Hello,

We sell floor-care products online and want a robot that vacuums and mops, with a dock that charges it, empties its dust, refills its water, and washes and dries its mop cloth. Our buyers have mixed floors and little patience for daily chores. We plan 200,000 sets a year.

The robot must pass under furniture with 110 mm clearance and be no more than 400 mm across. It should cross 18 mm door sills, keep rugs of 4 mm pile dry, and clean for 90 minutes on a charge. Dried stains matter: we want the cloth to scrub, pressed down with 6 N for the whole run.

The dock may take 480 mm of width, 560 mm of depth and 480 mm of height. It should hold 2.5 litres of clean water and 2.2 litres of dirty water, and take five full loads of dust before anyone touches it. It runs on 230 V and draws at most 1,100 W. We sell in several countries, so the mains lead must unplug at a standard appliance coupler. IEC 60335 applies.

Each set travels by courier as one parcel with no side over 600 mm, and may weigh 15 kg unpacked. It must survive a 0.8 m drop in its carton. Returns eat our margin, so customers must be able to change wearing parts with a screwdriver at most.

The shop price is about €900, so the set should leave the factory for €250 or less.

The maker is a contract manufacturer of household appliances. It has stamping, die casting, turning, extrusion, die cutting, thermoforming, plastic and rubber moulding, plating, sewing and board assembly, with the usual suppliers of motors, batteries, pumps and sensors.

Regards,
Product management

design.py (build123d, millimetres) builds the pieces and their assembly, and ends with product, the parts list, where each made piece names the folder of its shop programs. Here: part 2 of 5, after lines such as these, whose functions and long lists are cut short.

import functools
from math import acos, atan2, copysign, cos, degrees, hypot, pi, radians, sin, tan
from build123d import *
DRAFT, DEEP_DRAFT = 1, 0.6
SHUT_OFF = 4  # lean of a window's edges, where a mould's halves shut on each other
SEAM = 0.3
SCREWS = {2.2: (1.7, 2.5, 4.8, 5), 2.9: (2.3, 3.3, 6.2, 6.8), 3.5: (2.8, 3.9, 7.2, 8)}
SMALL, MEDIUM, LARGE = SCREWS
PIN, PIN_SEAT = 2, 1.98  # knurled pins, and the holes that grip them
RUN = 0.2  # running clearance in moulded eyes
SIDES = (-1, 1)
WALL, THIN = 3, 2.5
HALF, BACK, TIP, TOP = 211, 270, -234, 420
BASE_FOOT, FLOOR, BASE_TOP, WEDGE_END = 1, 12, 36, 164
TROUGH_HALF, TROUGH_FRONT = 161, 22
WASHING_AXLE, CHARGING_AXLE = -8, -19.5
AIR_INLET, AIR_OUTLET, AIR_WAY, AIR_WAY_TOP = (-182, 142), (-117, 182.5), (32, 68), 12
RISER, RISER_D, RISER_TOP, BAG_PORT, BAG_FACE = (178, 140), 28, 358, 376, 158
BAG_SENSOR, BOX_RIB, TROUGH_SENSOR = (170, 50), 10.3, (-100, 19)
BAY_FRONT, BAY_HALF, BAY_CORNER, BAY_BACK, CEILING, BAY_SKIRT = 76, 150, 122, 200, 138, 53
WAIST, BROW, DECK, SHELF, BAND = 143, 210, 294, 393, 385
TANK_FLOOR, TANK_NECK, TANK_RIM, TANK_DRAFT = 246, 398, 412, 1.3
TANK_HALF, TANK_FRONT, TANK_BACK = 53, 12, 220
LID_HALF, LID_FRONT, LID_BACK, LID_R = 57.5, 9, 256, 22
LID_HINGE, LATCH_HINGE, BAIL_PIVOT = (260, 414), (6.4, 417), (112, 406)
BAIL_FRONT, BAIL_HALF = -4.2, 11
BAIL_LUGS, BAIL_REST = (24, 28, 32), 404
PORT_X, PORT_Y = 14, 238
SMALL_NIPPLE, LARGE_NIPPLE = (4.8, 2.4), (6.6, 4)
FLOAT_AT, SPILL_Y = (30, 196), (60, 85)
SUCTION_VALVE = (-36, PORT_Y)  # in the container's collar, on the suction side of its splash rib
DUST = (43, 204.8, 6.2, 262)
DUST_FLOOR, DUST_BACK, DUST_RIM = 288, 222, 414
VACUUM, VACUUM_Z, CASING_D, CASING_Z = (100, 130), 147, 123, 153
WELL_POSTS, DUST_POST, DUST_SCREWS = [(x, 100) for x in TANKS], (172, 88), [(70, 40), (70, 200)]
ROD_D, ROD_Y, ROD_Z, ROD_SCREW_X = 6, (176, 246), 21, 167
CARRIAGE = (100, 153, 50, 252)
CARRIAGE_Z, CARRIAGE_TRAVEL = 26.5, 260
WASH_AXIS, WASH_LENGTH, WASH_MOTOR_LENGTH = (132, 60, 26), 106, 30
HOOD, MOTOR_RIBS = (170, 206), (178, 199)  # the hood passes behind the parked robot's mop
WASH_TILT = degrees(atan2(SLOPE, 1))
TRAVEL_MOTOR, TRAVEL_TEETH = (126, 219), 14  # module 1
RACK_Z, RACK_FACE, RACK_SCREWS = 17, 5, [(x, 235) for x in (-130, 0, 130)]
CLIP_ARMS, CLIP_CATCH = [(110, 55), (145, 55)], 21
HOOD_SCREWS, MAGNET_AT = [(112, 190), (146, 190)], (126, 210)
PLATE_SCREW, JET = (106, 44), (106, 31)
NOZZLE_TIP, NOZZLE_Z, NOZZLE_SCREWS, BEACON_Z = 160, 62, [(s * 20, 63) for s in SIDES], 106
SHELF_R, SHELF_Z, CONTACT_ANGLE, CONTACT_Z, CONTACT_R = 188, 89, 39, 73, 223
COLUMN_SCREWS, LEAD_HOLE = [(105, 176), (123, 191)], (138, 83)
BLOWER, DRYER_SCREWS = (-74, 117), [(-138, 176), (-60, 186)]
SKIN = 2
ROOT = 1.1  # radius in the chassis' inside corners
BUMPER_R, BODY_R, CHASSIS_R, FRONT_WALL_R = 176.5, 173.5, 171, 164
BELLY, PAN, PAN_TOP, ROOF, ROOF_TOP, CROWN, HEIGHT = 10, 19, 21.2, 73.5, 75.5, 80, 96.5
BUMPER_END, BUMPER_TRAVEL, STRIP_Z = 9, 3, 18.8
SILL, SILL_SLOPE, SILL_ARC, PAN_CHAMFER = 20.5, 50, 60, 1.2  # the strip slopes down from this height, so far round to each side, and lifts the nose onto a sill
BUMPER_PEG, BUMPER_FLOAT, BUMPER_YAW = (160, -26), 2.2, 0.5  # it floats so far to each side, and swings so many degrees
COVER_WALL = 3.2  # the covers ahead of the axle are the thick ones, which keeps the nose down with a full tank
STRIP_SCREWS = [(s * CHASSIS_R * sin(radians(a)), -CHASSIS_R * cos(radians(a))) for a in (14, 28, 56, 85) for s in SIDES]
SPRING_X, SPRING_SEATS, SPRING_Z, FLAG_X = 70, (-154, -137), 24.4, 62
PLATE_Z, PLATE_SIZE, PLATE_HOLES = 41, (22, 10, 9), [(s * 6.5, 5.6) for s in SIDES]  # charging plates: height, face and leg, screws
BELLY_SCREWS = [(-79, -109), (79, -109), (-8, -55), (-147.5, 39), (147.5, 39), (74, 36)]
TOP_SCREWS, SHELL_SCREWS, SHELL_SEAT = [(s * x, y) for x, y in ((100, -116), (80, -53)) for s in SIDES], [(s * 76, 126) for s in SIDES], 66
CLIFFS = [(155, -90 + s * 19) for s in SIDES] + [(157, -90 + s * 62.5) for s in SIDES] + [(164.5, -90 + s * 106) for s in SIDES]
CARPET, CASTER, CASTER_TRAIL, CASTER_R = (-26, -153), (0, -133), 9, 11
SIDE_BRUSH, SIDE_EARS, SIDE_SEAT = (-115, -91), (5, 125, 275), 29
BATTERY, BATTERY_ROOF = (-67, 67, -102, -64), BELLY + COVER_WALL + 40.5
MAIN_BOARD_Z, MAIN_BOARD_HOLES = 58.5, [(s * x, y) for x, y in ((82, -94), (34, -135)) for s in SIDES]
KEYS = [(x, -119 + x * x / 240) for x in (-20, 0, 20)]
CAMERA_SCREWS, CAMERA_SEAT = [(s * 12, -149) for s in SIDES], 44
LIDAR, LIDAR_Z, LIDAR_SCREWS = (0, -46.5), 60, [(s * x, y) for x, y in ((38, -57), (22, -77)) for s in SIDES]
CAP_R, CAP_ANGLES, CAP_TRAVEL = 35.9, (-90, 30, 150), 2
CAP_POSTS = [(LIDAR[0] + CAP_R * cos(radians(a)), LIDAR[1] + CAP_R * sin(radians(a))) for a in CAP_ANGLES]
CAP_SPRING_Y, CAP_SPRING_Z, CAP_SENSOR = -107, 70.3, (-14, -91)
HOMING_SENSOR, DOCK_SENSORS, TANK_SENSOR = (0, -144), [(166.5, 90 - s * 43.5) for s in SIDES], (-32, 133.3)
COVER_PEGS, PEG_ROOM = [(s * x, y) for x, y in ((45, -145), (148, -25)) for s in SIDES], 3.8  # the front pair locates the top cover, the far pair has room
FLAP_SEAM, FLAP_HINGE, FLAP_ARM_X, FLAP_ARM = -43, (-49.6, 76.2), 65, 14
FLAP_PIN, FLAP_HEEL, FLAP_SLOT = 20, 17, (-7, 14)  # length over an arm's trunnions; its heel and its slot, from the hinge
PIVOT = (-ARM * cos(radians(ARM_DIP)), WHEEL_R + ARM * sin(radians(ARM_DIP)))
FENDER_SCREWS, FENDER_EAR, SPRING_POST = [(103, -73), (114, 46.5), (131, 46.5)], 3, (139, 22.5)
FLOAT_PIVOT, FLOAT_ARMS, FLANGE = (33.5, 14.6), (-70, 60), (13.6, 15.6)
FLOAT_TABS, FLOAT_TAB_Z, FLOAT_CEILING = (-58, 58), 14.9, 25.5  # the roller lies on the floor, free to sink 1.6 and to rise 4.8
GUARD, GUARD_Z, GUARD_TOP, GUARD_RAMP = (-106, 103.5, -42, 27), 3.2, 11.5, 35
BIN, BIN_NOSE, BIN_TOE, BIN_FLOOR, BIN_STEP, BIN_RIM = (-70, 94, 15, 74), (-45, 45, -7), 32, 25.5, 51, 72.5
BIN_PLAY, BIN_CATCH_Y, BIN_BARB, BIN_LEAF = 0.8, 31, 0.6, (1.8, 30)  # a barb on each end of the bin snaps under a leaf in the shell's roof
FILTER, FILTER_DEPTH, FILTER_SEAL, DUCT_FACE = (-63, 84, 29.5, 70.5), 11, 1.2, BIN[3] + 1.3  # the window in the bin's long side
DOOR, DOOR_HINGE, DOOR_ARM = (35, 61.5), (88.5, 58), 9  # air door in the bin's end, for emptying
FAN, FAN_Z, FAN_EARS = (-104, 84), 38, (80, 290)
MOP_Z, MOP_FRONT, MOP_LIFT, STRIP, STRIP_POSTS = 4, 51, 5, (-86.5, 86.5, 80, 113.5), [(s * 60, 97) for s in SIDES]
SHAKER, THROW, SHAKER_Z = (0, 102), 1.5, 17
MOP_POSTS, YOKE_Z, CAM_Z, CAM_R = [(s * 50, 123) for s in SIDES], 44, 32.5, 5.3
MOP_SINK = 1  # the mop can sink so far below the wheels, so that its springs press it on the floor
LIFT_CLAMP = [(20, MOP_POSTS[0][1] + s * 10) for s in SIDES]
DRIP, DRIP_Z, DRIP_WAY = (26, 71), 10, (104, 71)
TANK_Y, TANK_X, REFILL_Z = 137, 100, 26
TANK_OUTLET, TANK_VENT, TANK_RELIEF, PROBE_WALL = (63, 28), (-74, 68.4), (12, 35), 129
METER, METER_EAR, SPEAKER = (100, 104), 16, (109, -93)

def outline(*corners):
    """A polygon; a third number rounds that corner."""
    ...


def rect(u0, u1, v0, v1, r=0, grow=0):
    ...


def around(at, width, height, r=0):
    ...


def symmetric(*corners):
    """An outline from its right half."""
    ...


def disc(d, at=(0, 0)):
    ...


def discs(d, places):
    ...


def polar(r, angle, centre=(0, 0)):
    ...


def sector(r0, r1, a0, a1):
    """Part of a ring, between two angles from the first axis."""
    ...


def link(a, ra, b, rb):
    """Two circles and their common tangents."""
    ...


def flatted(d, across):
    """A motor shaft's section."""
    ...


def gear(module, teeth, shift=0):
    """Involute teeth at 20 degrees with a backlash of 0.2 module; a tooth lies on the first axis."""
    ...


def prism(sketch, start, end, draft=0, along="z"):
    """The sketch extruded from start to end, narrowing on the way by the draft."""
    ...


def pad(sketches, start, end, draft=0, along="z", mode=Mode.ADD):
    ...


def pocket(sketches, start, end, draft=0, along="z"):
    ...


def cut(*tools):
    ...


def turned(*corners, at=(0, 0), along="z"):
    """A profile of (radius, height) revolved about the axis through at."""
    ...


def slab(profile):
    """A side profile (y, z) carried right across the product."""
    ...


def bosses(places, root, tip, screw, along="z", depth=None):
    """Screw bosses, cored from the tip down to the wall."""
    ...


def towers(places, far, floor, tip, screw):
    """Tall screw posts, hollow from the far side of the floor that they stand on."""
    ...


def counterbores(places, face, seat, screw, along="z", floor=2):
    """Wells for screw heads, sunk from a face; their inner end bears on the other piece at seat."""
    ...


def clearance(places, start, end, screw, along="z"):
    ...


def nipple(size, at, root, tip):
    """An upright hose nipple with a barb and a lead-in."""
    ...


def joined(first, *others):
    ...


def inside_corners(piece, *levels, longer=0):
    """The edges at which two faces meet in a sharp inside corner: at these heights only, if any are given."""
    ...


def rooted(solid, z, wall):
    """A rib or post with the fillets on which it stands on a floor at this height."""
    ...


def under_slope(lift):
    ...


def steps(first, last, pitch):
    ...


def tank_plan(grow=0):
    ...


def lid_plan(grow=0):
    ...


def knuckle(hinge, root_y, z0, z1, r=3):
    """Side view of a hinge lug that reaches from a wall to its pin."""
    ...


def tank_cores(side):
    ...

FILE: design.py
def make_water_tank():
    spigots = [(s * PORT_X, PORT_Y) for s in SIDES]
    with BuildPart() as tank:
        pad(tank_plan(), TANK_NECK, TANK_FLOOR, TANK_DRAFT)
        pad(lid_plan(), TANK_RIM, TANK_NECK, DRAFT)
        pocket(lid_plan(-THIN), TANK_RIM, TANK_NECK + THIN, DRAFT)
        pocket(tank_plan(-WALL), TANK_NECK + THIN, TANK_FLOOR + WALL, TANK_DRAFT)
        fillet(inside_corners(tank, TANK_FLOOR + WALL, TANK_NECK + THIN), WALL / 2)
        pad([around((s * (LID_HALF - 4.6), BAIL_PIVOT[0]), 6.6, 6, 1) for s in SIDES], TANK_NECK + 1, BAIL_PIVOT[1] + 3.2, DRAFT)
        pad(rect(-0.9, 0.9, PORT_Y - 14, LID_BACK - 2), TANK_NECK + 1, TANK_RIM - 1, DEEP_DRAFT)  # it keeps splashes from the suction side
        pad(outline((LID_FRONT + 0.3, TANK_NECK + 1), (LID_FRONT + 0.3, TANK_NECK - 0.3), (LID_FRONT + 0.8, TANK_NECK - 0.7), (LID_FRONT + 1.1, TANK_NECK - 0.7), (LID_FRONT + 1.6, TANK_NECK + 1)), -14, 14, 0, "x")  # bead for the latch
        pad(discs(7, spigots), TANK_NECK + 1, SHELF + 1)
        sizes = dict(zip(spigots, (SMALL_NIPPLE, LARGE_NIPPLE)))
        add([nipple(size, at, TANK_NECK + 1, TANK_NECK + 9) for at, size in sizes.items()])
        pocket([disc(5, SUCTION_VALVE)] + [disc(size[1], at) for at, size in sizes.items()], SHELF, TANK_RIM)
        pad(disc(4, FLOAT_AT), TANK_FLOOR + 1, TANK_FLOOR + 14)
        pad(disc(16, (0, WELL_POSTS[0][1])), TANK_FLOOR + 1, TANK_FLOOR + 6.5, 10)  # room for the well's screw
        pocket(disc(10.5, (0, WELL_POSTS[0][1])), TANK_FLOOR, TANK_FLOOR + 4, 10)
        for x in (-18.5, -7, 4.5, 16):
            pad(knuckle(LID_HINGE, LID_BACK - 1, TANK_NECK + 2, TANK_RIM), x, x + THIN, 0, "x")
            pad(rect(LID_HINGE[0] - 3, LID_HINGE[0] + 3, TANK_RIM - 4, LID_HINGE[1] + 3, 2.8), x, x + THIN, 0, "x")
        pad([rect(s * (BAIL_LUGS[0] - 2), s * (BAIL_LUGS[-1] + 2), LID_FRONT - 6, LID_FRONT + 1) for s in SIDES], BAIL_REST, TANK_NECK + 1, DRAFT)  # ledges for the bail
        cut(*tank_cores(-1), *tank_cores(1))
    return tank.part


def lid_cores(side):
    return [prism(disc(PIN + RUN, LID_HINGE), 0, side * 110, along="x"), prism(disc(PIN_SEAT, LATCH_HINGE), 0, side * 110, along="x")]


def make_tank_lid():
    low, (y, z) = TANK_RIM + 1, LID_HINGE
    with BuildPart() as lid:
        pad(lid_plan(), low, TOP, 2)
        fillet(lid.edges().group_by(Axis.Z)[-1], 2)
        pocket(lid_plan(-THIN), low, TOP - THIN, 2)
        pad([rect(-LID_HALF + 6, LID_HALF - 6, v - 0.8, v + 0.8) for v in (70, 132, 194)], TOP - 1, low + 2.5)
        pad(lid_plan(-5.2) - lid_plan(-6.6), TOP - 1, low + 1.5)  # seat of the gasket
        pocket([rect(-20.5, 20.5, LID_BACK - 26, LID_BACK + 2) - rect(-19.7, 19.7, LID_BACK - 25.2, LID_BACK + 2), rect(-21, 21, LID_FRONT - 1, LID_FRONT + 12) - rect(-20.2, 20.2, LID_FRONT - 1, LID_FRONT + 11.2)], TOP, TOP - 0.5)
        for x in (-20.9, -13.7, 0, 13.7, 20.9):  # hinge horns, which also stop the open lid
            pad(outline((LID_BACK - 2, low), (LID_BACK + 1.2, low), (y - 1, z - 3), (y + 7, z - 3, 1), (y + 7, z - 0.5, 1), (y + 1, z + 3.6), (LID_BACK - 2, z + 3.6)), x - 2, x + 2, 0, "x")
        pad(knuckle(LATCH_HINGE, LID_FRONT + 2, low, LATCH_HINGE[1] + 2.4, 2.4), -15.5, 15.5, 0, "x")
        cut(*lid_cores(-1), *lid_cores(1))
    return lid.part


def make_lid_gasket():
    """It is stretched over its seat; the rim bends its lip 0.4, and suction presses the lip home."""
    with BuildPart() as gasket:
        pad(lid_plan(-4) - lid_plan(-5.4), TOP - THIN, TANK_RIM)
        pad(lid_plan(-1) - lid_plan(-5.4), TANK_RIM + 0.5, TANK_RIM - 0.4)
    return gasket.part


def latch_cores(side):
    face = LATCH_HINGE[0] + 2.4
    notch = outline((face, TANK_NECK - 0.75), (LID_FRONT + 1.3, TANK_NECK - 0.75), (LID_FRONT + 1.8, TANK_NECK - 0.1), (LID_FRONT + 1.8, TANK_NECK + 4), (face, TANK_NECK + 4))
    return [prism(sketch, 0, side * 70, along="x") for sketch in (disc(PIN + RUN, LATCH_HINGE), notch)]


def make_latch():
    y, z = LATCH_HINGE
    with BuildPart() as latch:
        pad(rect(-20, 20, 382, z - 4.8, 3), y + 0.1, y + 2.4, 0, "y")
        for s in SIDES:
            pad(outline((y - 2.5, z + 2.6, 0.4), (y + 2.4, z + 2.6, 2.4), (y + 2.4, z - 9), (y + 0.1, z - 9), (y - 2.5, z - 2)), s * 15.8, s * 19.5, 0, "x")
        pad(outline((y + 2, TANK_NECK - 0.1), (TANK_FRONT - 0.9, TANK_NECK - 0.1), (TANK_FRONT - 0.4, TANK_NECK - 0.8), (TANK_FRONT - 0.4, TANK_NECK - 2), (y + 2, TANK_NECK - 3.6)), -14, 14, 0, "x")  # hook: it clicks over the collar's bead
        pocket(outline((-5, 387.6), (0, 385.2), (5, 387.6), (5, 386.2), (0, 383.8), (-5, 386.2)), y, y + 0.7, 0, "y")
        cut(*latch_cores(-1), *latch_cores(1))
    return latch.part


def bail_core(side):
    return joined(prism(disc(7 + RUN, BAIL_PIVOT), side * LID_HALF, side * 110, along="x"), prism(disc(11.4, BAIL_PIVOT), side * (LID_HALF + 2.4), side * 110, along="x"))


def make_bail():
    y, z = BAIL_PIVOT
    with BuildPart() as bail:
        for end in (z - BAIL_HALF, z + BAIL_HALF):
            pad(rect(-61.2, 61.2, BAIL_FRONT, 200, 25), z, end, DEEP_DRAFT)
        for end in (z - BAIL_HALF, z + BAIL_HALF):
            pocket(rect(-58, 58, BAIL_FRONT + WALL, 210, 22), z, end, -DEEP_DRAFT)
        add(slab(link((-20, z), BAIL_HALF, (y, z), BAIL_HALF)), mode=Mode.INTERSECT)
        for end in (BAIL_REST, z + 6):  # lugs that lie on the collar's ledges
            pad([rect(s * x - 1, s * x + 1, BAIL_FRONT + 2, LID_FRONT - 2) for s in SIDES for x in BAIL_LUGS], z, end, DEEP_DRAFT)
        cut(bail_core(-1), bail_core(1))
    return bail.part


def make_bail_stud():
    """z = 0 is the collar's face."""
    with BuildPart() as stud:
        add(turned((1.25, -1), (3.5, -1), (3.5, 2.6), (5.5, 2.6), (5.5, 3.9, 0.5), (2.3, 3.9), (2.25, 0.9), (1.25, 0.9)))
    return stud.part


def make_port_ring():
    with BuildPart() as ring:
        add(turned((3.05, 0), (7.45, 0), (7.45, 2.8), (5.5, TANK_NECK - SHELF), (3.7, TANK_NECK - SHELF), (3.05, 3.8)))
    return ring.part


def dust_plan(grow=0):
    return rect(*DUST, 20, grow)


def below_dust_cover():
    return slab(outline((-60, DUST_FLOOR), (DUST_BACK - 1, DUST_FLOOR), (DUST_BACK - 1, SHELF + SEAM), (BACK + 60, SHELF + SEAM), (BACK + 60, 200), (-60, 200)))


def make_dust_cover():
    grip = (77, 171, 86, 152)
    with BuildPart() as cover:
        pad(dust_plan(-0.25), DUST_FLOOR, TOP, 0.5)
        fillet(cover.edges().group_by(Axis.Z)[-1], 2)
        pad(dust_plan(), DUST_FLOOR, 305, 0.5)
        cut(prism(dust_plan(-3.2), DUST_FLOOR - 1, TOP - WALL, 0.5) - prism(rect(*grip, 7, WALL), TOP, TOP - 18 - WALL, 2))
        add(prism(box_plan(-4.5), TOP - 1, DUST_RIM - 6, DRAFT) - prism(box_plan(-7), TOP - 1, DUST_RIM - 6, -DRAFT))  # this spigot props the box's rim against the suction
        fillet(inside_corners(cover, TOP - WALL), THIN / 2)
        pad([rect(DUST[0] + 10, DUST[1] - 10, y - 1, y + 1) for y in (38, 62, 100, 138, 172, 192)], TOP - 1, DUST_RIM - 8, DEEP_DRAFT)
        pocket(rect(*grip, 7), TOP, TOP - 18, 2)
        cut(below_dust_cover())
    return cover.part


def box_plan(grow=0):
    return rect(DUST[0] + 4.6, DUST[1] - 4.6, DUST[2] + 4.6, DUST_BACK - 4, 16, grow)


def make_dust_box():
    floor, (x0, x1, y0, y1) = DUST_FLOOR + WALL, (DUST[0] + 4.6, DUST[1] - 4.6, DUST[2] + 4.6, DUST_BACK - 4)
    ribs = [rect(x, x + s * (BOX_RIB - 2), y - 1.6, y + 1.6) for x, s in ((x0 + 2, 1), (x1 - 2, -1)) for y in steps(42, 188, 24.2) if s > 0 or abs(y - RISER[1]) > 20]
    ribs += [rect(x - 1.6, x + 1.6, y, y + s * (BOX_RIB - 2)) for y, s in ((y0 + 2, 1), (y1 - 2, -1)) for x in steps(76, 172, 24)]
    with BuildPart() as box:
        pad(box_plan(), DUST_RIM, DUST_FLOOR, DEEP_DRAFT)
        pocket(box_plan(-WALL), DUST_RIM, floor, DEEP_DRAFT)
        pad(ribs, floor - 1, DUST_RIM - 9, 0.5)  # they stiffen the walls against the suction
        fillet(inside_corners(box), WALL / 2)
        pad([around((VACUUM[0] + u, VACUUM[1] - 15), 1.8, 130) for u in (-26, 0, 26, 50)], floor - 1, floor + 7, DEEP_DRAFT)  # they hold the bag off the grille
        pocket([around((VACUUM[0] + s * u, VACUUM[1]), 3.5, 2 * (24 ** 2 - (u + 2) ** 2) ** 0.5, 1.5) for s in SIDES for u in (5, 11, 17)], DUST_FLOOR, floor)
        pad(disc(RISER_D + 4.4, RISER), floor - 1, floor + 7, DRAFT)
        pocket([disc(RISER_D + 0.2, RISER), disc(8.1, BAG_SENSOR)], DUST_FLOOR, floor + 7)
        clearance(DUST_SCREWS + [DUST_POST], DUST_FLOOR, floor, LARGE)
    return box.part


def bag_port():
    return prism(disc(RISER_D - 3.6, (RISER[1], BAG_PORT)), BAG_FACE - 40, RISER[0] - 4, 0.5, "x")


def make_bag_holder():
    """An elbow on the riser: the dirt enters the bag high in its side, and the bag's collar slides down these rails."""
    y, x = RISER[1], BAG_FACE
    rails = outline(*[(x + u, y + s * v) for s, run in ((1, 1), (-1, -1)) for u, v in ((0, 22.3), (-2.6, 22.3), (-2.6, 19), (-4.8, 19), (-4.8, 24.8), (THIN, 24.8))[::run]])
    with BuildPart() as holder:
        for cap_end, rail_end in ((RISER_TOP - 12, BAG_PORT - 18), (BAG_PORT + 17, BAG_PORT + 18)):
            pad(disc(RISER_D + 4.4, RISER), BAG_PORT, cap_end, DEEP_DRAFT)
            pad(rails, BAG_PORT, rail_end, DEEP_DRAFT)
        pad(disc(RISER_D, (y, BAG_PORT)), x + 1, RISER[0] - 3, 0, "x")
        pocket(disc(RISER_D + 0.4, RISER), RISER_TOP - 12, RISER_TOP, 0.8)
        pocket(disc(RISER_D - 1.4, RISER), RISER_TOP, BAG_PORT + 14.5, 0.8)
        cut(bag_port())
    return holder.part


def make_box_gasket():
    with BuildPart() as gasket:
        pad(box_plan() - box_plan(-4.5), DUST_RIM, TOP - WALL + 0.4)  # the cover squeezes it
        fillet(gasket.edges().group_by(Axis.Z)[-1], 1.7)
        pad(box_plan(0.3 - WALL) - box_plan(-4.5), DUST_RIM, DUST_RIM - 3)
    return gasket.part


def make_motor_cushion():
    with BuildPart() as cushion:
        add(turned((25, 0), (37.5, 0), (37.5, 14), (33, 14), (33, 6), (30, 6), (29.4, 6.7), (28.6, 6.7), (28, 6), (25, 6)))  # the motor squeezes its bead flat
    return cushion.part

def make_motor_casing():
    """It muffles the vacuum motor; the air leaves by the slots in its floor."""
    top = DUST_FLOOR - WALL
    with BuildPart() as casing:
        pad(disc(CASING_D, VACUUM), top, CASING_Z, DEEP_DRAFT)
        pocket(disc(CASING_D - 2 * WALL, VACUUM), top, CASING_Z + WALL, DEEP_DRAFT)
        pad(disc(85, VACUUM), CASING_Z, CASING_Z - 3)
        pocket(disc(80, VACUUM), CASING_Z - 3, CASING_Z)
        pocket([disc(77, VACUUM)] + [Pos(*VACUUM) * sector(44.5, 54, a, a + 34) for a in range(-7, 200, 40)], CASING_Z, CASING_Z + WALL)
    return casing.part


def dryer_plan(g):
    x, y = BLOWER
    return outline((x - 34 - g, y + 40 - g), (x + 4 + g, y + 40 - g), (x + 4 + g, 195 + g, 8 + g), (-130 - g, 195 + g, 4 + g), (-130 - g, 170 - g, 4 + g))


def make_dryer_duct():
    """A hood over the heater, from the blower's mouth to the air hose."""
    roof, (x, y) = CEILING + WALL, BLOWER
    with BuildPart() as duct:
        pad(dryer_plan(2), roof, roof + 36, DRAFT)
        for (u, v), wall in zip(DRYER_SCREWS, (6, -8)):  # ears, each so far from its wall
            pad(link((u, v), 5.4, (u + wall, v), 5.4), roof, roof + 10, DRAFT)
            pocket(rect(u - copysign(3.5, wall), u + wall, v - 3.5, v + 3.5, 2.5), roof, roof + 8, DRAFT)
        pad(disc(20.4, AIR_OUTLET), roof + 35, roof + 48, DRAFT)
        pocket(disc(17, AIR_OUTLET), roof + 33, roof + 48, 0.5)
        pocket(dryer_plan(0), roof, roof + 34, DRAFT)
        pocket(rect(x - 31, x + 1, y + 36, y + 42, 0, 0.3), roof, roof + 32, 0.5)
        pocket(around((x - 12, 196), 8, 8), roof, roof + 8, DRAFT)  # heater leads
        clearance(DRYER_SCREWS, roof + 8, roof + 10, MEDIUM)
    return duct.part


# ---- Dock: bay fittings
def contact_place(side):
    """The plunger points at the charging robot's centre, along its own -y."""
    return Pos(0, CHARGING_AXLE, CONTACT_Z) * Rot(0, 0, -side * CONTACT_ANGLE) * Pos(0, CONTACT_R, 0)


def shelf_body(g=0):
    back = BAY_BACK - 1.2
    plan = (rect(29 + g, BAY_HALF - 1.2 - g, 128 + g, back - g) - disc(2 * (SHELF_R + g), (0, WASHING_AXLE))).face()
    tiers = prism(plan, SHELF_Z - 17 - bool(g), SHELF_Z - g, DRAFT), prism(rect(100, 128, 170, back, 3, -0.4 - g), SHELF_Z - 3, CEILING - g, DEEP_DRAFT)
    return joined(*[tier.fillet(g / 2, tier.edges().group_by(Axis.Z)[-1]) if g else tier for tier in tiers])


def make_guide_shelf_right():
    mount = [tuple(contact_place(1).position)[:2]]
    with BuildPart() as shelf:
        add(shelf_body())
        cut(shelf_body(2))
        pad(discs(6.4, COLUMN_SCREWS), CEILING - 1, CEILING - 10, DEEP_DRAFT)
        pocket(discs(SCREWS[MEDIUM][0], COLUMN_SCREWS), CEILING, CEILING - 8.5)
        pocket(around((LEAD_HOLE[0], BAY_BACK - 2), 8, 6), SHELF_Z - 17, SHELF_Z - 2, 0.5)
        cut(contact_place(1) * prism(rect(-9.5, 9.5, -34, -4.2), -6, 6.3))
        bosses(mount, SHELF_Z - 2, CONTACT_Z + 6, MEDIUM)
    return shelf.part


def make_guide_shelf_left():
    with BuildPart() as shelf:
        add(mirror(make_guide_shelf_right(), Plane.YZ, mode=Mode.PRIVATE))
    return shelf.part


def nozzle_body(inset=0):
    g, back = inset, BAY_BACK + bool(inset)
    tiers = [(rect(-28, 28, BAY_SKIRT + 0.5, 73, 3, -g), 172), (rect(-22, 22, 60, 86, 5, -g), 177), (rect(-13, 13, 70, CEILING - 1, 3, -g), 183)]
    return joined(*[prism(face, back, front + inset, DRAFT, "y") for face, front in tiers])


def make_nozzle_block():
    with BuildPart() as block:
        add(nozzle_body())
        pad(disc(19, (0, 92)) - disc(16, (0, 92)), 184, 181, 0, "y")
        pad([rect(s * 3, s * 4.5, 99.5, BEACON_Z - 3.5) for s in SIDES], 184, 181, 0, "y")
        cut(nozzle_body(2))
        add(turned((0, NOZZLE_TIP), (3.4, NOZZLE_TIP, 0.5), (3.6, 167.5), (5.3, 169), (5.5, 173), (2.2, 173), (2.1, 182), (0, 182), at=(0, NOZZLE_Z), along="y"))
        pad(disc(5, (-10, NOZZLE_Z - 1)), 173, 168, 3, "y")
        pocket(disc(2.4, (-10, NOZZLE_Z - 1)), 168, 172, 0.5, "y")
        pocket(disc(2.4, (0, NOZZLE_Z)), 183, NOZZLE_TIP - 1, 0.5, "y")
        pad(rect(-8, 8, BAY_SKIRT + 1, BAY_SKIRT + 2.8), 173, 168, DRAFT, "y")  # drip lip
        pocket(around((0, BEACON_Z + 1), 18.1, 8.1), 180, 186, 0, "y")
        pocket(rect(-10.5, 10.5, CEILING - 6, CEILING), BAY_BACK, 185.5, 0.5, "y")
        pad(discs(6.2, NOZZLE_SCREWS), BAY_BACK, 173, -0.5, "y")
        pocket(discs(SCREWS[MEDIUM][0], NOZZLE_SCREWS), BAY_BACK, 176, 0.5, "y")
    return block.part


def make_guide_rod():
    with BuildPart() as rod:
        pad(disc(ROD_D), -ROD_SCREW_X - 5, ROD_SCREW_X + 5, 0, "x")
        pocket(discs(3.2, [(s * ROD_SCREW_X, 0) for s in SIDES]), -ROD_D, ROD_D)
    return rod.part


def make_rack():
    """Module 1; a gap faces the parked pinion."""
    x, y = TRAVEL_MOTOR
    line, flank, ends = y + TRAVEL_TEETH / 2, tan(radians(20)), (x - CARRIAGE_TRAVEL - 12, x + 12)
    with BuildPart() as rack:
        pad(rect(*ends, line - 0.95, line + 2.8), RACK_Z, RACK_Z + RACK_FACE)
        pad(rect(*ends, line + 2, RACK_SCREWS[0][1] + 4), RACK_Z, RACK_Z + 2)
        gap = lambda at: outline(*[(at + s * (pi / 4 + 0.06 - d * flank), line + d) for s, d in ((-1, -1.2), (1, -1.2), (1, 1.25), (-1, 1.25))])
        pocket([gap(x - k * pi) for k in range(-3, int(CARRIAGE_TRAVEL / pi) + 4)], RACK_Z, RACK_Z + RACK_FACE)
        clearance(RACK_SCREWS, RACK_Z, RACK_Z + 2, SMALL)
    return rack.part


def make_travel_pinion():
    with BuildPart() as pinion:
        pad(gear(1, TRAVEL_TEETH), 0, RACK_FACE + SEAM)
        pad(disc(17.5), RACK_FACE + SEAM, RACK_FACE + 1.5)  # over the rack, this flange keeps it from dropping off
        pocket(disc(9.4) - disc(6.6), 0, 3)
        pocket(flatted(3.92, 3.42), 0, RACK_FACE + 1.5)
    return pinion.part


WASH_PLACE = Pos(*WASH_AXIS) * Rot(WASH_TILT - 90, 0, 0)  # z runs back along the brush
HOOD_FACE = Pos(0, HOOD[0], CARRIAGE_Z + THIN) * Rot(-DRAFT, 0, 0) * Pos(0, 0, -CARRIAGE_Z - THIN)


def carriage_cores(side):
    middle = (CARRIAGE[0] + CARRIAGE[1]) / 2
    return [prism(disc(ROD_D + RUN, (y, ROD_Z)), middle + side * 21, middle + side * 70, along="x") for y in ROD_Y]


def journal_block():
    return prism(around((WASH_AXIS[0], CARRIAGE[2] + 4), 12, 6), CARRIAGE_Z, WASH_AXIS[2] - 4.6, DRAFT)


def wash_motor_section():
    return around((0, 0), 15, 16, 4)


def wash_motor_room():
    return WASH_PLACE * prism(wash_motor_section(), WASH_LENGTH + 7.5, WASH_LENGTH + 8 + WASH_MOTOR_LENGTH)


def make_carriage():
    x0, x1, y0, _ = CARRIAGE
    x, top = WASH_AXIS[0], CARRIAGE_Z + THIN
    with BuildPart() as carriage:
        pad(rect(*CARRIAGE, 3), CARRIAGE_Z, top)
        pad(rect(x0, x1, y0, WEDGE_END - 4, 3), CARRIAGE_Z, FLOOR + 1.5, DRAFT)
        pocket(rect(x0, x1, y0, WEDGE_END - 4, 3, -2.2), FLOOR + 1.5, CARRIAGE_Z, DRAFT)
        pocket(rect(x - 11, x + 11, WASH_AXIS[1] - 1.5, WEDGE_END - 1), FLOOR, top)
        add([(prism(rect(u, u + 2, 80, WEDGE_END - 3), top - 1, 45, DEEP_DRAFT) & under_slope(0)).solid() for u in (x0, x - 13.2, x + 11.2)])  # scrapers
        pocket(discs(2, [(u, v) for u in (106, 110, 114) for v in (72, 80, 88, 96)]), CARRIAGE_Z, top)
        add(journal_block())
        cut(WASH_PLACE * prism(rect(-2.15, 2.15, -9, 2.15, 2.1), -8.2, 0))  # seat of the brush's journal
        pad([around((u - s * 0.4, v - 0.3), 6, 8) for s, (u, v) in zip(SIDES, CLIP_ARMS)], CARRIAGE_Z, CLIP_CATCH, DEEP_DRAFT)
        pocket([rect(u + s * 0.7, u - s * 1.5, v - 2.2, v + 2.2) for s, (u, v) in zip(SIDES, CLIP_ARMS)], CLIP_CATCH, top, -0.5)
        pad([around((u, y), 4, 11) for u in (x0 + 2, x1 - 2) for y in ROD_Y], CARRIAGE_Z, ROD_Z - 5.2, DEEP_DRAFT)
        pad([around((x, y), 19, 2) for y in MOTOR_RIBS], top - 1, 35, DEEP_DRAFT)
        cut(wash_motor_room(), *carriage_cores(-1), *carriage_cores(1))
        clearance(HOOD_SCREWS, CARRIAGE_Z, top, MEDIUM)
        pocket([disc(7.2, TRAVEL_MOTOR)] + discs(3.2, [(TRAVEL_MOTOR[0] + s * 8.5, TRAVEL_MOTOR[1]) for s in SIDES]), CARRIAGE_Z, top)
        pad(disc(9, MAGNET_AT), CARRIAGE_Z, top - 4.6)
        pocket(disc(6.2, MAGNET_AT), top, top - 3.1)  # the travel motor shuts the magnet in
    return carriage.part


def hood_body():
    return prism(rect(*CARRIAGE[:2], *HOOD, 4), CARRIAGE_Z + THIN, BAY_SKIRT - 1.5, DRAFT)


def make_carriage_hood():
    x0, x1 = CARRIAGE[:2]
    x, low, top = WASH_AXIS[0], CARRIAGE_Z + THIN, BAY_SKIRT - 1.5
    with BuildPart() as hood:
        add(hood_body())
        chamfer(hood.edges().group_by(Axis.Z)[-1], 1.5)
        pocket(rect(x0, x1, *HOOD, 4, -1.8), low, top - 2, DRAFT)
        fillet(inside_corners(hood), SKIN / 2)
        pad([around((x, y), 19, 2) for y in MOTOR_RIBS], top - 1, 41, DEEP_DRAFT)
        cut(wash_motor_room(), WASH_PLACE * prism(rect(-7, 7, -7, 20, 6.9), WASH_LENGTH, WASH_LENGTH + 8))
        bosses(HOOD_SCREWS, top - 2, low, MEDIUM)
        pocket(around((118, 205), 6, 6), low, low + 6)
        pocket(outline((JET[0] - 2.05, low), (JET[0] + 2.05, low), (JET[0] + 2.05, JET[1] + 2.05, 2), (JET[0] - 2.05, JET[1] + 2.05, 2)), HOOD[0] - 1, HOOD[1] + 1, 0, "y")
        pad(rect(PLATE_SCREW[0] - 2.2, PLATE_SCREW[0] + 2.2, HOOD[0] + 1, HOOD[0] + 6), top - 1, PLATE_SCREW[1] - 2.4, DEEP_DRAFT)
        cut(hood_core())
    return hood.part


def hood_core():
    return prism(disc(SCREWS[SMALL][0], PLATE_SCREW), HOOD[0] + 5.6, HOOD[0] - 40, along="y")


def seal_plate_slab():
    """What lies between the hood's face and the plate's own, along the brush."""
    return WASH_PLACE.inverse() * HOOD_FACE * prism(rect(0, 300, -50, 150), 0, -1.5, along="y")


def make_seal_plate():
    """It holds the lip seal in a closed bore, and shuts the hood's slot; it is drawn along the brush, with y downward."""
    seat, screw = WASH_LENGTH + 5.2, (WASH_PLACE.inverse() * HOOD_FACE * Pos(PLATE_SCREW[0], -0.75, PLATE_SCREW[1])).position
    face = outline((-30, -3.5, 2), (-13, -3.5), (-9, 7.7), (9, 7.7), (13, -3.5), (19, -3.5, 2), (19, -12.4, 2), (-30, -12.4, 2))
    with BuildPart() as plate:
        add(prism(face, WASH_LENGTH - 5, WASH_LENGTH + 12) & seal_plate_slab())
        pad(disc(13.6), WASH_LENGTH + 3.8, seat + 2.3)
        pocket(disc(9.9), seat, seat + 3)
        pocket([disc(8.8), disc(SCREWS[SMALL][1] + 0.2, (screw.X, screw.Y))], WASH_LENGTH - 5, WASH_LENGTH + 12)
    return plate.part


def clip_windows():
    return [prism(rect(x + s * 0.45, x + s * 2.6, y - 2.3, y + 2.3), CARRIAGE_Z + 6, CLIP_CATCH - 0.5) for s, (x, y) in zip(SIDES, CLIP_ARMS)]


def make_brush_clip():
    x0, x1, y0, _ = CARRIAGE
    low = CARRIAGE_Z + THIN
    with BuildPart() as clip:
        pad(rect(x0, x1, y0 - 1, y0 + 8, 1.5), low, low + 2.2)
        pad(rect(x0, x0 + 7, y0 - 1, y0 + 1.4), low + 1, low + 4.2, DRAFT)  # thumb tab
        pad(rect(x1 - 8, x1, y0 - 2.4, y0 - 0.3), low + 2.2, low - 3)
        cut(*clip_windows())
        for s, (x, y) in zip(SIDES, CLIP_ARMS):  # snap arms, whose sloping barbs let go at a firm pull
            barb = [(-0.85, low + 1), (0.45, low + 1), (0.45, low), (0.65, CLIP_CATCH), (1.35, CLIP_CATCH - 0.5), (0.3, CLIP_CATCH - 2.6), (-0.5, CLIP_CATCH - 2.6)]
            add(prism(outline(*[(x + s * u, z) for u, z in barb]), y - 3, y + 3, along="y") & prism(around((x, y), 6, 4), low + 1, CLIP_CATCH - 3, DEEP_DRAFT))
        pad(around((WASH_AXIS[0], y0 + 4.5), 3.8, 4), low + 1, WASH_AXIS[2] + 1.9)
    return clip.part


# ---- Robot: chassis and covers
def radial(r, angle):
    """A place on the rim, whose own -y points outward."""
    return Pos(*polar(r, angle), 0) * Rot(0, 0, angle + 90)


def sockets(sketches, root, tip, through=None):
    """Rims in which small bought parts are glued; each sketch is a function of how far it is grown."""
    pad([s(1.5) for s in sketches], root - 0.5 * (1 if tip > root else -1), tip)
    pocket([s(0.05) for s in sketches], root if through is None else through, tip)


def cliff_plan(grow=0):
    return rect(-10, 10, -4, 4, 1, grow)


def well_plan(side, inset=0):
    """Outline of a wheel well and of the housing on it."""
    g = inset
    corners = [(107.5 + g, -70 + g), (150.6 - g, -70 + g, 3 - g), (151.5 - g, -58, 60 - g), (151.5 - g, 27.5 - g, 4 - g), (136 - g, 27.5 - g), (136 - g, 41 - g, 3 - g), (107.5 + g, 41 - g)]
    return outline(*[(side * c[0], *c[1:]) for c in corners])


def journal_rooms(side):
    return [prism(disc(d + 2 * RUN, PIVOT), side * a, side * b, along="x") for d, a, b in ((28.4, 104, 112), (8, 147, 154))]


def bumper_window(side):
    """Room for the bumper's peg. A push on the flank drives it up the slope, so that this side goes back and trips its own sensor."""
    (x, y), play = BUMPER_PEG, BUMPER_FLOAT
    way = outline(*[(side * (x + u), y + v) for u, v in ((play, 0), (0, 0), (-play, play), (-play, BUMPER_TRAVEL), (play, BUMPER_TRAVEL))])
    return Face(way.outer_wire().offset_2d(2.45))


def plate_place(side):
    return radial(CHASSIS_R, -90 + side * CONTACT_ANGLE)


def plate_screws():
    return [tuple((plate_place(s) * Pos(*at)).position)[:2] for s in SIDES for at in PLATE_HOLES]


def nose_ribs():
    """They carry knocks from the front wall to the battery well and the roller bay."""
    along = [(16, -126, -102)] + [(x, -130, -102) for x in (32, 43, 54, 65)] + [(77, -130, -56), (87, -130.9, -71.6)] + [(x, -62, -44) for x in (2, 14, 26)]
    across = [(16, 96, -118), (30.6, 87, -129.5), (77, 87, -104), (69, 87, -83), (69, 87, -73)]
    return [rect(s * x - 1.4, s * x + 1.4, a, b) for x, a, b in along for s in SIDES if (s, x) not in ((-1, 2), (-1, 14))] + [rect(s * a, s * b, y - 1.4, y + 1.4) for a, b, y in across for s in SIDES]


def nose_sector(spread):
    return prism(sector(150, 190, -90 - spread, -90 + spread), 0, 40)


def pan_chamfer():
    """Room for the bumper strip's slope when the bumper is pushed in."""
    top = PAN + PAN_CHAMFER
    return (turned((CHASSIS_R - PAN_CHAMFER, PAN), (CHASSIS_R + 3, PAN), (CHASSIS_R + 3 - PAN_CHAMFER, top), (CHASSIS_R, top)) & nose_sector(SILL_ARC + 2)).solid()


def float_rooms():
    """The roller housing's tabs rise into these."""
    return [prism(rect(x - 6.5, x + 6.5, -49.4, -42), FLOAT_CEILING, PAN, -SHUT_OFF) for x in FLOAT_TABS]


def make_chassis():
    y1, bay = BATTERY[3], (-107.5, 107.5, -44, 28.5)
    with BuildPart() as chassis:
        pad([disc(2 * CHASSIS_R), sector(160, BODY_R, 55.5, 124.5)], PAN, PAN_TOP)
        pad(nose_ribs(), PAN_TOP, BATTERY_ROOF + SKIN, 0.5)
        # wells for wheels, roller and battery
        pad([well_plan(s) for s in SIDES], PAN_TOP, PIVOT[1], 0.5)
        pad([rect(-90, 90, -46, -44), rect(-107.8, 107.8, 28.5, 30.5)], PAN_TOP, 38, 0.5)
        pad(rect(*BATTERY, 3, 0.7 + COVER_WALL), PAN, BATTERY_ROOF + SKIN, DEEP_DRAFT)
        fillet(inside_corners(chassis), ROOT)
        pocket([well_plan(s, SKIN) for s in SIDES], PAN_TOP, PIVOT[1], -0.5)
        pocket([(well_plan(s, SKIN) & rect(-200, 200, -53.5, 50)).face() for s in SIDES] + [rect(*bay)], PAN, PAN_TOP)
        pocket(rect(*bay), PAN_TOP, PIVOT[1], -0.5)
        pocket(rect(BIN[0] - 0.5, BIN[1] + 0.5, 28, 31), BIN_FLOOR + 2, 38, -0.5)  # way of the bin
        towers(LIDAR_SCREWS[:2], PAN, PAN_TOP, LIDAR_Z, SMALL)
        pocket(rect(*BATTERY, 3, 0.7), PAN, BATTERY_ROOF, DEEP_DRAFT)
        cut(*journal_rooms(-1), *journal_rooms(1))
        pad([rect(x - 8.6, x + 8.6, -51.5, -45) for x in FLOAT_TABS], PAN_TOP, FLOAT_CEILING + SKIN, DRAFT)
        cut(*float_rooms())
        # front wall, with ways for camera, springs and wheel housings
        for thick, arcs in ((COVER_WALL, ((28.5, 34), (86, 92.5))), (1.8, ((13, 20.5), (44, 58)))):
            add([rooted(prism(sector(FRONT_WALL_R - thick, FRONT_WALL_R, *sorted(-90 + s * a for a in arc)), PAN_TOP, 59.7, 0.5), PAN_TOP, 2 * ROOT) for s in SIDES for arc in arcs])
        # seats of the charging plates, the bumper and the caster
        pad([plate_place(s) * rect(u - 1.1, u + 1.1, 0.4, 4) for s in SIDES for u, _ in PLATE_HOLES], PAN_TOP, PLATE_Z + 3.2, 0.5)  # they back the charging plates
        bosses(plate_screws(), PAN_TOP, PLATE_Z + PLATE_SIZE[1] / 2 - 0.5, SMALL, depth=19)
        pocket([rect(x - 5.6, x + 5.6, y - 5, y + 3 + BUMPER_TRAVEL, 2) for x, y in STRIP_SCREWS] + [bumper_window(s) for s in SIDES], PAN, PAN_TOP + ROOT)
        pad([rect(s * SPRING_X - 5, s * SPRING_X + 5, -147, SPRING_SEATS[1] + 2) for s in SIDES], PAN_TOP, 29, DRAFT)
        pocket([rect(s * SPRING_X - 3.3, s * SPRING_X + 3.3, -148, SPRING_SEATS[1]) for s in SIDES], PAN_TOP, 29, -DRAFT)
        add(rooted(prism(disc(51.4, CASTER), PAN, 36, DRAFT), PAN_TOP, 2 * ROOT))
        pocket(disc(47, CASTER), PAN, 34, DRAFT)
        pad(rect(FILTER[0] + 3.1, FILTER[1] - 3.1, DUCT_FACE, DUCT_FACE + SKIN), PAN_TOP, FILTER[2] + 3, 0.5)  # it shuts the duct below the filter
        fillet(inside_corners(chassis, PAN_TOP, 34, BATTERY_ROOF, longer=120), ROOT)
        pocket(rect(42, 56, y1 - 9, y1 - 0.5, 3), BATTERY_ROOF - ROOT, BATTERY_ROOF + SKIN)
        pad(disc(9.4, CASTER), 35, 46, DRAFT)
        pocket(disc(5 + RUN, CASTER), 34, 46, -0.5)
        pad([rect(x + s * 4.3, x + s * 6.5, FLOAT_PIVOT[0] - 4.7, FLOAT_PIVOT[0] + 4.7) for x in FLOAT_ARMS for s in SIDES], PAN, BELLY + SKIN + 0.1, DEEP_DRAFT)
        cut(*[prism(rect(FLOAT_PIVOT[0] - 2.7, FLOAT_PIVOT[0] + 2.7, 0, FLOAT_PIVOT[1] + 2.7, 2.6), x - 7, x + 7, along="x") for x in FLOAT_ARMS])
        # seats of sensors, speaker and side brush motor
        sockets([lambda g, at=at: radial(*at) * cliff_plan(g) for at in CLIFFS], PAN_TOP, PAN_TOP + 2.8, PAN)
        sockets([lambda g: disc(13 + 2 * g, CARPET)], PAN_TOP, PAN_TOP + 2.8, PAN)
        sockets([lambda g: disc(28 + 2 * g, SPEAKER), lambda g: rect(-161, -154, -50, -34, 1, g), lambda g: rect(-27, -17, 118, 128, 1, g), lambda g: around(TANK_SENSOR, 10 + 2 * g, 4 + 2 * g, 1 + g)]
                + [lambda g, at=at: radial(*at) * rect(-5, 5, -2.5, 2.5, 1, g) for at in DOCK_SENSORS], PAN_TOP, PAN_TOP + 2.8)
        pocket(disc(26.4, SIDE_BRUSH), PAN, PAN_TOP)
        # bin seat, tank guides and mop guides
        pad([rect(u - 1, u + 1, BIN_TOE + 2, BIN[3] - 4) for u in (-44, 0, 60)], PAN_TOP, BIN_FLOOR, DRAFT)
        pad([rect(BIN[1] + 0.3, BIN[1] + 2.5, a, b) for a, b in ((30, DOOR[0]), (DOOR[1] + 1, BIN[3] - 3))] + [rect(BIN[0] - 2.5, BIN[0] - 0.3, 30, 58)], PAN_TOP, 50, 0.5)
        pad([rect(s * 69, s * 98, TANK_Y - 2.2, TANK_Y - 0.1) for s in SIDES], PAN_TOP, 45, 0.5)
        pad([around(at, 18, 14, 6) for at in STRIP_POSTS], PAN_TOP, PAN_TOP + SKIN)
        pocket([disc(29, SHAKER), around(DRIP_WAY, 16, 9, 4)] + [around(at, 14, 10, 4) for at in STRIP_POSTS], PAN, PAN_TOP)
        pad(rect(TANK_OUTLET[0] - 5.5, TANK_OUTLET[0] + 5.5, PROBE_WALL, PROBE_WALL + THIN), PAN_TOP, TANK_OUTLET[1] + 4, 0.5)  # it holds the probe that opens the tank
        pocket(rect(TANK_OUTLET[0] - 1.85, TANK_OUTLET[0] + 1.85, TANK_OUTLET[1] - 1.85, 40, 1.8), PROBE_WALL - 1, PROBE_WALL + 4, 0, "y")
        add([rooted(prism(post, YOKE_Z - MOP_SINK, PAN, -0.5), PAN_TOP, 2 * ROOT) for post in discs(12.6, MOP_POSTS)])
        pocket(discs(8.4, MOP_POSTS), YOKE_Z - MOP_SINK, PAN, -0.5)
        pad([around((u, MOP_POSTS[0][1]), 2, 15.2) for u in (10, 26)], PAN_TOP, CAM_Z - 2, DRAFT)
        pad([around((u, MOP_POSTS[0][1]), 1.6, 10) for u in (-4.6, 3.7, 29.5)], PAN_TOP, CAM_Z - 2.6, DRAFT)  # they shut in the lift's cam and motor
        pocket(around((16.6, MOP_POSTS[0][1]), 24.2, 12), CAM_Z - 5, CAM_Z)
        pad([Pos(*FAN) * sector(24.4, 25.9, 95, 335), rect(-40, BIN[1] - 6, 83.6, 85.1)], PAN_TOP, PAN_TOP + 1.5)  # they locate the fan's duct
        # screw posts
        pad(discs(6.4, BELLY_SCREWS), PAN, 15.2, DRAFT)
        pad(discs(6.4, BELLY_SCREWS), PAN_TOP, BIN_FLOOR, DRAFT)
        pocket(discs(SCREWS[MEDIUM][0], BELLY_SCREWS), 15.2, BIN_FLOOR - 1.6, 0.5)
        towers(SHELL_SCREWS, PAN, PAN_TOP, SHELL_SEAT, MEDIUM)
        add([rooted(prism(post, SHELL_SEAT, PAN, -DRAFT), PAN_TOP, 2 * ROOT) for post in discs(10.4, TOP_SCREWS)])
        pocket(discs(6.6, TOP_SCREWS), SHELL_SEAT - SKIN, PAN - 0.1, -DRAFT)
        clearance(TOP_SCREWS, SHELL_SEAT - SKIN, SHELL_SEAT, MEDIUM)
        towers(MAIN_BOARD_HOLES, PAN, PAN_TOP, MAIN_BOARD_Z, MEDIUM)
        pad(discs(2.2, [(s * 77, -73) for s in SIDES]), BATTERY_ROOF, MAIN_BOARD_Z, DRAFT)  # they back the board under its rear plugs
        bosses(LIDAR_SCREWS[2:], BATTERY_ROOF + SKIN, LIDAR_Z, SMALL, depth=5)
        bosses(CAMERA_SCREWS, 36, CAMERA_SEAT, SMALL)
        bosses([(s * x, y) for x, y in FENDER_SCREWS for s in SIDES], PAN_TOP, PIVOT[1], MEDIUM)
        bosses([polar(19.5, a, SIDE_BRUSH) for a in SIDE_EARS] + [(METER[0] + s * METER_EAR, METER[1]) for s in SIDES] + LIFT_CLAMP, PAN_TOP, SIDE_SEAT, SMALL)
        bosses([polar(39, a, FAN) for a in FAN_EARS], PAN_TOP, FAN_Z, MEDIUM)
        cut(pan_chamfer())
    return chassis.part


@functools.cache
def belly_body(inset=0):
    z, top = BELLY + inset, PAN + bool(inset) * 20
    pan = turned((0, z), (143, z, 20), (FRONT_WALL_R, z + 7), (FRONT_WALL_R + 26, z + 7), (FRONT_WALL_R + 26, top + 1), (0, top + 1))
    dish = turned((0, 0), (49, 0), (49, z - 0.3), (22, z + 4.5), (0, z + 4.5), at=SIDE_BRUSH)
    return (pan - dish).solid()


def belly_room():
    """The wall is thick from the roller bay forward."""
    return belly_body(SKIN) - (belly_body() - belly_body(COVER_WALL) & prism(rect(-200, 200, -200, -51), 0, BELLY + 7))


def belly_plan():
    rear = outline((-200, 17), (200, 17), (200, 34), (154, 34), (152, 46), (68, 46, 4), (60, 39.5, 4), (-90, 39.5, 4), (-98, 46, 4), (-152, 46), (-154, 34), (-200, 34))
    half = TROUGH_HALF - 1.6  # it passes between the dock's ledges
    return ((disc(2 * FRONT_WALL_R - 0.6) & rect(-half, half, -200, 18)) + (rear & disc(2 * BODY_R - 1))).face()


def make_bottom_cover():
    x0, x1, y0, y1 = GUARD
    wheel = lambda s: outline((s * 110.5, -47.5, 3), (s * 149.3, -47.5, 4), (s * 149.3, 25, 4), (s * 134, 25), (s * 134, 39, 3), (s * 110.5, 39, 3))
    with BuildPart() as cover:
        add(belly_body() - (belly_room() - [prism(disc(9.8, at), 0, 15.2) for at in BELLY_SCREWS]))
        pad(belly_plan(), 0, PAN, 0, mode=Mode.INTERSECT)
        pocket([wheel(s) for s in SIDES] + [disc(47, CASTER), disc(31, SIDE_BRUSH), disc(13.4, CARPET)], 0, PAN)
        pocket(outline((x0 - 1, y1 + 1.5), (x0 - 1, y0 + 11), (x0 + 13, y0 - 1.5), (x1 + 1.5, y0 - 1.5), (x1 + 1.5, y1 + 1.5)), 0, PAN)
        cut(*[radial(*at) * prism(cliff_plan(4), BELLY + 1, PAN, 22) for at in CLIFFS[:4]])
        pocket(discs(6.6, BELLY_SCREWS), 0, 13.4)
        pocket(discs(7, BELLY_SCREWS), 15.2, PAN)
        clearance(BELLY_SCREWS, 0, PAN, MEDIUM)
    return cover.part

@functools.cache
def shell_body(inset=0):
    top, low = ROOF_TOP - inset, bool(inset)
    rear = turned((0, PAN - low), (BODY_R - inset, PAN - low), (BODY_R - 0.55 - inset, top, 0.5 if inset else 2.4), (0, top))
    front = turned((0, 60 - low), (FRONT_WALL_R + 0.3 - inset, 60 - low), (FRONT_WALL_R - inset, top), (0, top))
    return joined(front, rear & prism(rect(-200, 200, BUMPER_END + BUMPER_TRAVEL + inset, 200), 0, 99, 0.5), rear & prism(rect(-200, 200, 0, 20), 0, 60))


def below_shell():
    return slab(outline((-260, 60), (BUMPER_END + 3.6, 60), (BUMPER_END + 4.2, PAN), (260, PAN), (260, -20), (-260, -20)))


def louvre_cores(side):
    slots = [rect(y0, y1, z, z + 1.6, 0.7) for k, z in enumerate(steps(34, 63, 4)) for y0, y1 in ((58 - k, 88 - k), (90.5 - k, 110 - k), (112.5 - k, 128))]
    return [prism(s, side * 100, side * 180, along="x") - turned((0, 0), (BODY_R - 4, 0), (BODY_R - 4, 99), (0, 99)) for s in slots]


def bin_plan(grow=0):
    (x0, x1, y0, y1), (n0, n1, nose), g = BIN, BIN_NOSE, grow
    return outline((x0 - g, y0 - g, 4 + g), (n0 - g, y0 - g), (n0 - g, nose - g, 5 + g), (n1 + g, nose - g, 5 + g), (n1 + g, y0 - g), (x1 + g, y0 - g, 4 + g), (x1 + g, y1 + g, 4 + g), (x0 - g, y1 + g, 4 + g))


def key_plan(grow=0):
    return sector(112 - grow, 126 + grow, -104.5 - grow / 2, -75.5 + grow / 2)


def flap_trunnions(grow=0):
    return [prism(disc(3.2 + 2 * grow, FLAP_HINGE), s * FLAP_ARM_X - FLAP_PIN / 2 - 3 * grow, s * FLAP_ARM_X + FLAP_PIN / 2 + 3 * grow, along="x") for s in SIDES]


def make_upper_shell():
    with BuildPart() as shell:
        add(shell_body())
        cut(shell_body(SKIN), below_shell())
        cut(prism(rect(-TANK_X - 1, TANK_X + 1, TANK_Y - 5, 200), PAN - 1, ROOF, 0.5), *louvre_cores(-1), *louvre_cores(1))
        pocket([around((s * FLAG_X, -151), 22, 20) for s in SIDES], 59, ROOF)
        pocket([rect(s * 3.8, s * 17, -167, -157) for s in SIDES], 59, 68, DRAFT)  # the homing sensor's two eyes look out here
        pad(disc(92, LIDAR) - disc(84, LIDAR), ROOF_TOP, ROOF_TOP + 2.2)
        pad([around((s * FLAP_ARM_X + u * (FLAP_ARM / 2 + SEAM + 4), FLAP_HINGE[0] + 10), 8, 28) for s in SIDES for u in SIDES], ROOF, ROOF - 1)  # they carry the flap's trunnions and heels
        pocket([disc(60.5, LIDAR), bin_plan(BIN_PLAY)] + [Pos(s * FLAP_ARM_X, FLAP_HINGE[0]) * rect(-FLAP_ARM / 2 - SEAM, FLAP_ARM / 2 + SEAM, *FLAP_SLOT) for s in SIDES] + discs(6, KEYS), ROOF - 2, CROWN)
        pocket([around((x + s * (BIN_PLAY + BIN_LEAF[0] + 0.8), BIN_CATCH_Y), 1.6, BIN_LEAF[1], 0.7) for s, x in zip(SIDES, BIN[:2])], ROOF, ROOF_TOP)  # they free the leaves that hold the bin
        pocket(rect(-7, 7, 164, 180), ROOF, CROWN)  # way of the tank's thumb tab
        cut(*flap_trunnions(RUN / 2))
        pocket(discs(3 + RUN, COVER_PEGS[:2]) + discs(PEG_ROOM, COVER_PEGS[2:]), ROOF, ROOF_TOP)
        pocket([link(at, 2.2, (at[0], at[1] + CAP_TRAVEL - 0.2), 2.2) for at in [(x, y + 0.1) for x, y in CAP_POSTS]], ROOF, ROOF_TOP)
        pad(rect(-2.8, 2.8, CAP_SPRING_Y + BUMPER_SPRING[2], CAP_SPRING_Y + BUMPER_SPRING[2] + 1.8), ROOF, CAP_SPRING_Z - 2.8)  # seat of the cap's spring
        counterbores(TOP_SCREWS + SHELL_SCREWS, ROOF_TOP - 1, SHELL_SEAT, MEDIUM)
        catch = outline((TANK_Y + 2, ROOF), (TANK_Y + 2.7, ROOF - 0.85), (TANK_Y + 3.7, ROOF - 0.85), (TANK_Y + 5.5, ROOF))
        add([prism(catch, s * 30, s * 50, along="x") for s in SIDES])  # the tank's barbs ride over these, in and out
    return shell.part


def seam_line(shift):
    """Where the top cover ends and the flap begins."""
    y = FLAP_SEAM + shift
    return [(88 - shift / 3, y, 50), (170, 12.5 + shift * 1.2), (200, 12.5 + shift * 1.2)]


@functools.cache
def top_body(front, inset=0):
    r, top = (FRONT_WALL_R + 1 if front else BODY_R - 3) - inset, CROWN - inset
    low = (ROOF_TOP if front else FLAP_HINGE[1]) - bool(inset)
    return turned((0, low), (r, low), (r - 0.2, top, max(3 - inset, 0.5)), (0, top))


def make_top_cover():
    with BuildPart() as cover:
        add(top_body(True) - top_body(True, COVER_WALL))
        pocket([around((s * FLAP_ARM_X, FLAP_HINGE[0] + 3), FLAP_ARM + 1, 14) for s in SIDES], ROOF_TOP, CROWN - SKIN)
        pad(symmetric(*seam_line(-0.7), (200, -200)), ROOF, CROWN, mode=Mode.INTERSECT)
        pocket([disc(93, LIDAR), key_plan(0.3)], ROOF, CROWN)
        pad(discs(5, COVER_PEGS), CROWN - 1, ROOF_TOP)
        pad(discs(3, COVER_PEGS), ROOF_TOP, ROOF - 1)
        bosses(TOP_SCREWS, CROWN - COVER_WALL, SHELL_SEAT + SKIN, MEDIUM, depth=9.8)
        pad([around((s * FLAP_ARM_X + u, FLAP_HINGE[0]), 3, 6.6) for s in SIDES for u in (-FLAP_ARM / 2 - 2, FLAP_ARM / 2 + 2)], CROWN - 1, FLAP_HINGE[1])
        cut(*flap_trunnions(RUN / 2))
    return cover.part


def make_flap():
    """When it stands open, the heel of each hinge arm bears under the shell's roof."""
    y, z = FLAP_HINGE
    root, tip = (polar(reach, -FLAP_OPEN, polar(z - ROOF, -90 - FLAP_OPEN, FLAP_HINGE)) for reach in (11.4, FLAP_HEEL))
    heel = [(y - 2.2, z - 6.9, 4), (y - 6.4, z - 11.3, 3), (y - 6.2, tip[1], 1.5), tip, (*root, 1)]
    neck = outline((y - 1.5, z), *heel, (y + 11.5, root[1], 6.5), (y + 11.5, CROWN - 1), (y + 7.3, CROWN - 1), (y + 7.3, z - 7.1, 2.5), (y + 1.5, z - 7.1, 1), (y + 1.5, z))
    with BuildPart() as flap:
        add(top_body(False) - top_body(False, SKIN))
        pad(symmetric(*seam_line(0.7), (200, 200)), ROOF, CROWN, mode=Mode.INTERSECT)
        pocket([disc(95, LIDAR), rect(-26, 26, 162, 180, 3)], ROOF, CROWN)
        add([prism(neck, s * FLAP_ARM_X - FLAP_ARM / 2, s * FLAP_ARM_X + FLAP_ARM / 2, along="x") for s in SIDES] + flap_trunnions())
        pad([rect(s * FLAP_ARM_X - 13, s * FLAP_ARM_X + 13, y + 7.3, y + 32, 3) for s in SIDES], CROWN - 1, CROWN - 3)  # they spread the arms' load
        pad(discs(4, [(s * 110, 110) for s in SIDES]), CROWN - 1, ROOF_TOP)  # it lies on these
    return flap.part


def make_key_strip():
    with BuildPart() as keys:
        pad(key_plan(2), ROOF_TOP, CROWN - COVER_WALL)
        pad(key_plan(), CROWN - COVER_WALL, CROWN + 0.2, 3)
        pocket(key_plan(-1.3), ROOF_TOP, CROWN - 1.2)
        pocket([radial(119, -90 + s * 4.8) * around((0, 0), 1, 14.5) for s in SIDES], CROWN + 1, CROWN - 0.2)
        pad(discs(4.5, KEYS), CROWN - 1, MAIN_BOARD_Z + 3.8, DRAFT)  # plungers
    return keys.part


def make_lidar_cap():
    """A bumper of its own: its posts slide in slots of the shell."""
    with BuildPart() as cap:
        add(turned((0, HEIGHT), (37, HEIGHT, 1), (39, HEIGHT - 2, 1), (39.2, 87.5), (37.2, 87.5), (37, HEIGHT - SKIN, 1.5), (0, HEIGHT - SKIN), at=LIDAR))
        pad([Pos(*LIDAR) * radial(CAP_R, a) * rect(-3.4, 3.4, -2.6, 3, 2) for a in CAP_ANGLES], ROOF_TOP, HEIGHT - 1.6, -0.5)
        pad(discs(4.2, CAP_POSTS), ROOF_TOP, ROOF - RUN)
        pocket(discs(SCREWS[SMALL][0] + 0.1, CAP_POSTS), ROOF - RUN, ROOF_TOP + 14, 0.5)
    return cap.part


def make_cap_slider():
    """Screwed to the cap under the roof: it holds the return spring, and its vane leaves the sensor when the cap is pushed back."""
    top, (x, y), end = ROOF - RUN, CAP_SENSOR, CAP_SPRING_Y + BUMPER_SPRING[2] + SKIN
    with BuildPart() as slider:
        pad(Pos(*LIDAR) * sector(32.4, 40.4, 140, 400), top, top - SKIN)
        pad(rect(-5, 5, CAP_SPRING_Y - 1.8, end + 1.8), top, CAP_SPRING_Z - 4.8, DRAFT)
        pocket(rect(-3.2, 3.2, CAP_SPRING_Y - 0.05, end), top, CAP_SPRING_Z - 3.1, 0.5)
        pad(rect(x - 0.9, x + 0.9, y - 1, y + 8), top, MAIN_BOARD_Z + 4.6, DEEP_DRAFT)
        clearance(CAP_POSTS, top - SKIN, top, SMALL)
    return slider.part


# ---- Robot: bumper
def front_half():
    return rect(-200, 200, -200, BUMPER_END)


def window_plan(grow=0):
    return symmetric((42 + grow, 29 - grow, 6 + grow), (57 + grow * 1.4, 67 + grow, 6 + grow))


def bumper_front_cores():
    plates = [rect(s * 96, s * 125, PLATE_Z - 8, PLATE_Z + 8, 3) for s in SIDES]
    inside = turned((0, 0), (BUMPER_R - 3.2, 0), (BUMPER_R - 3.2, 99), (0, 99))
    return [prism(face, -110, -190, along="y") - inside for face in [window_plan()] + plates]


def bumper_side_core():
    return prism(rect(-53, -31, 33, 61, 5), -163, -220, along="x")
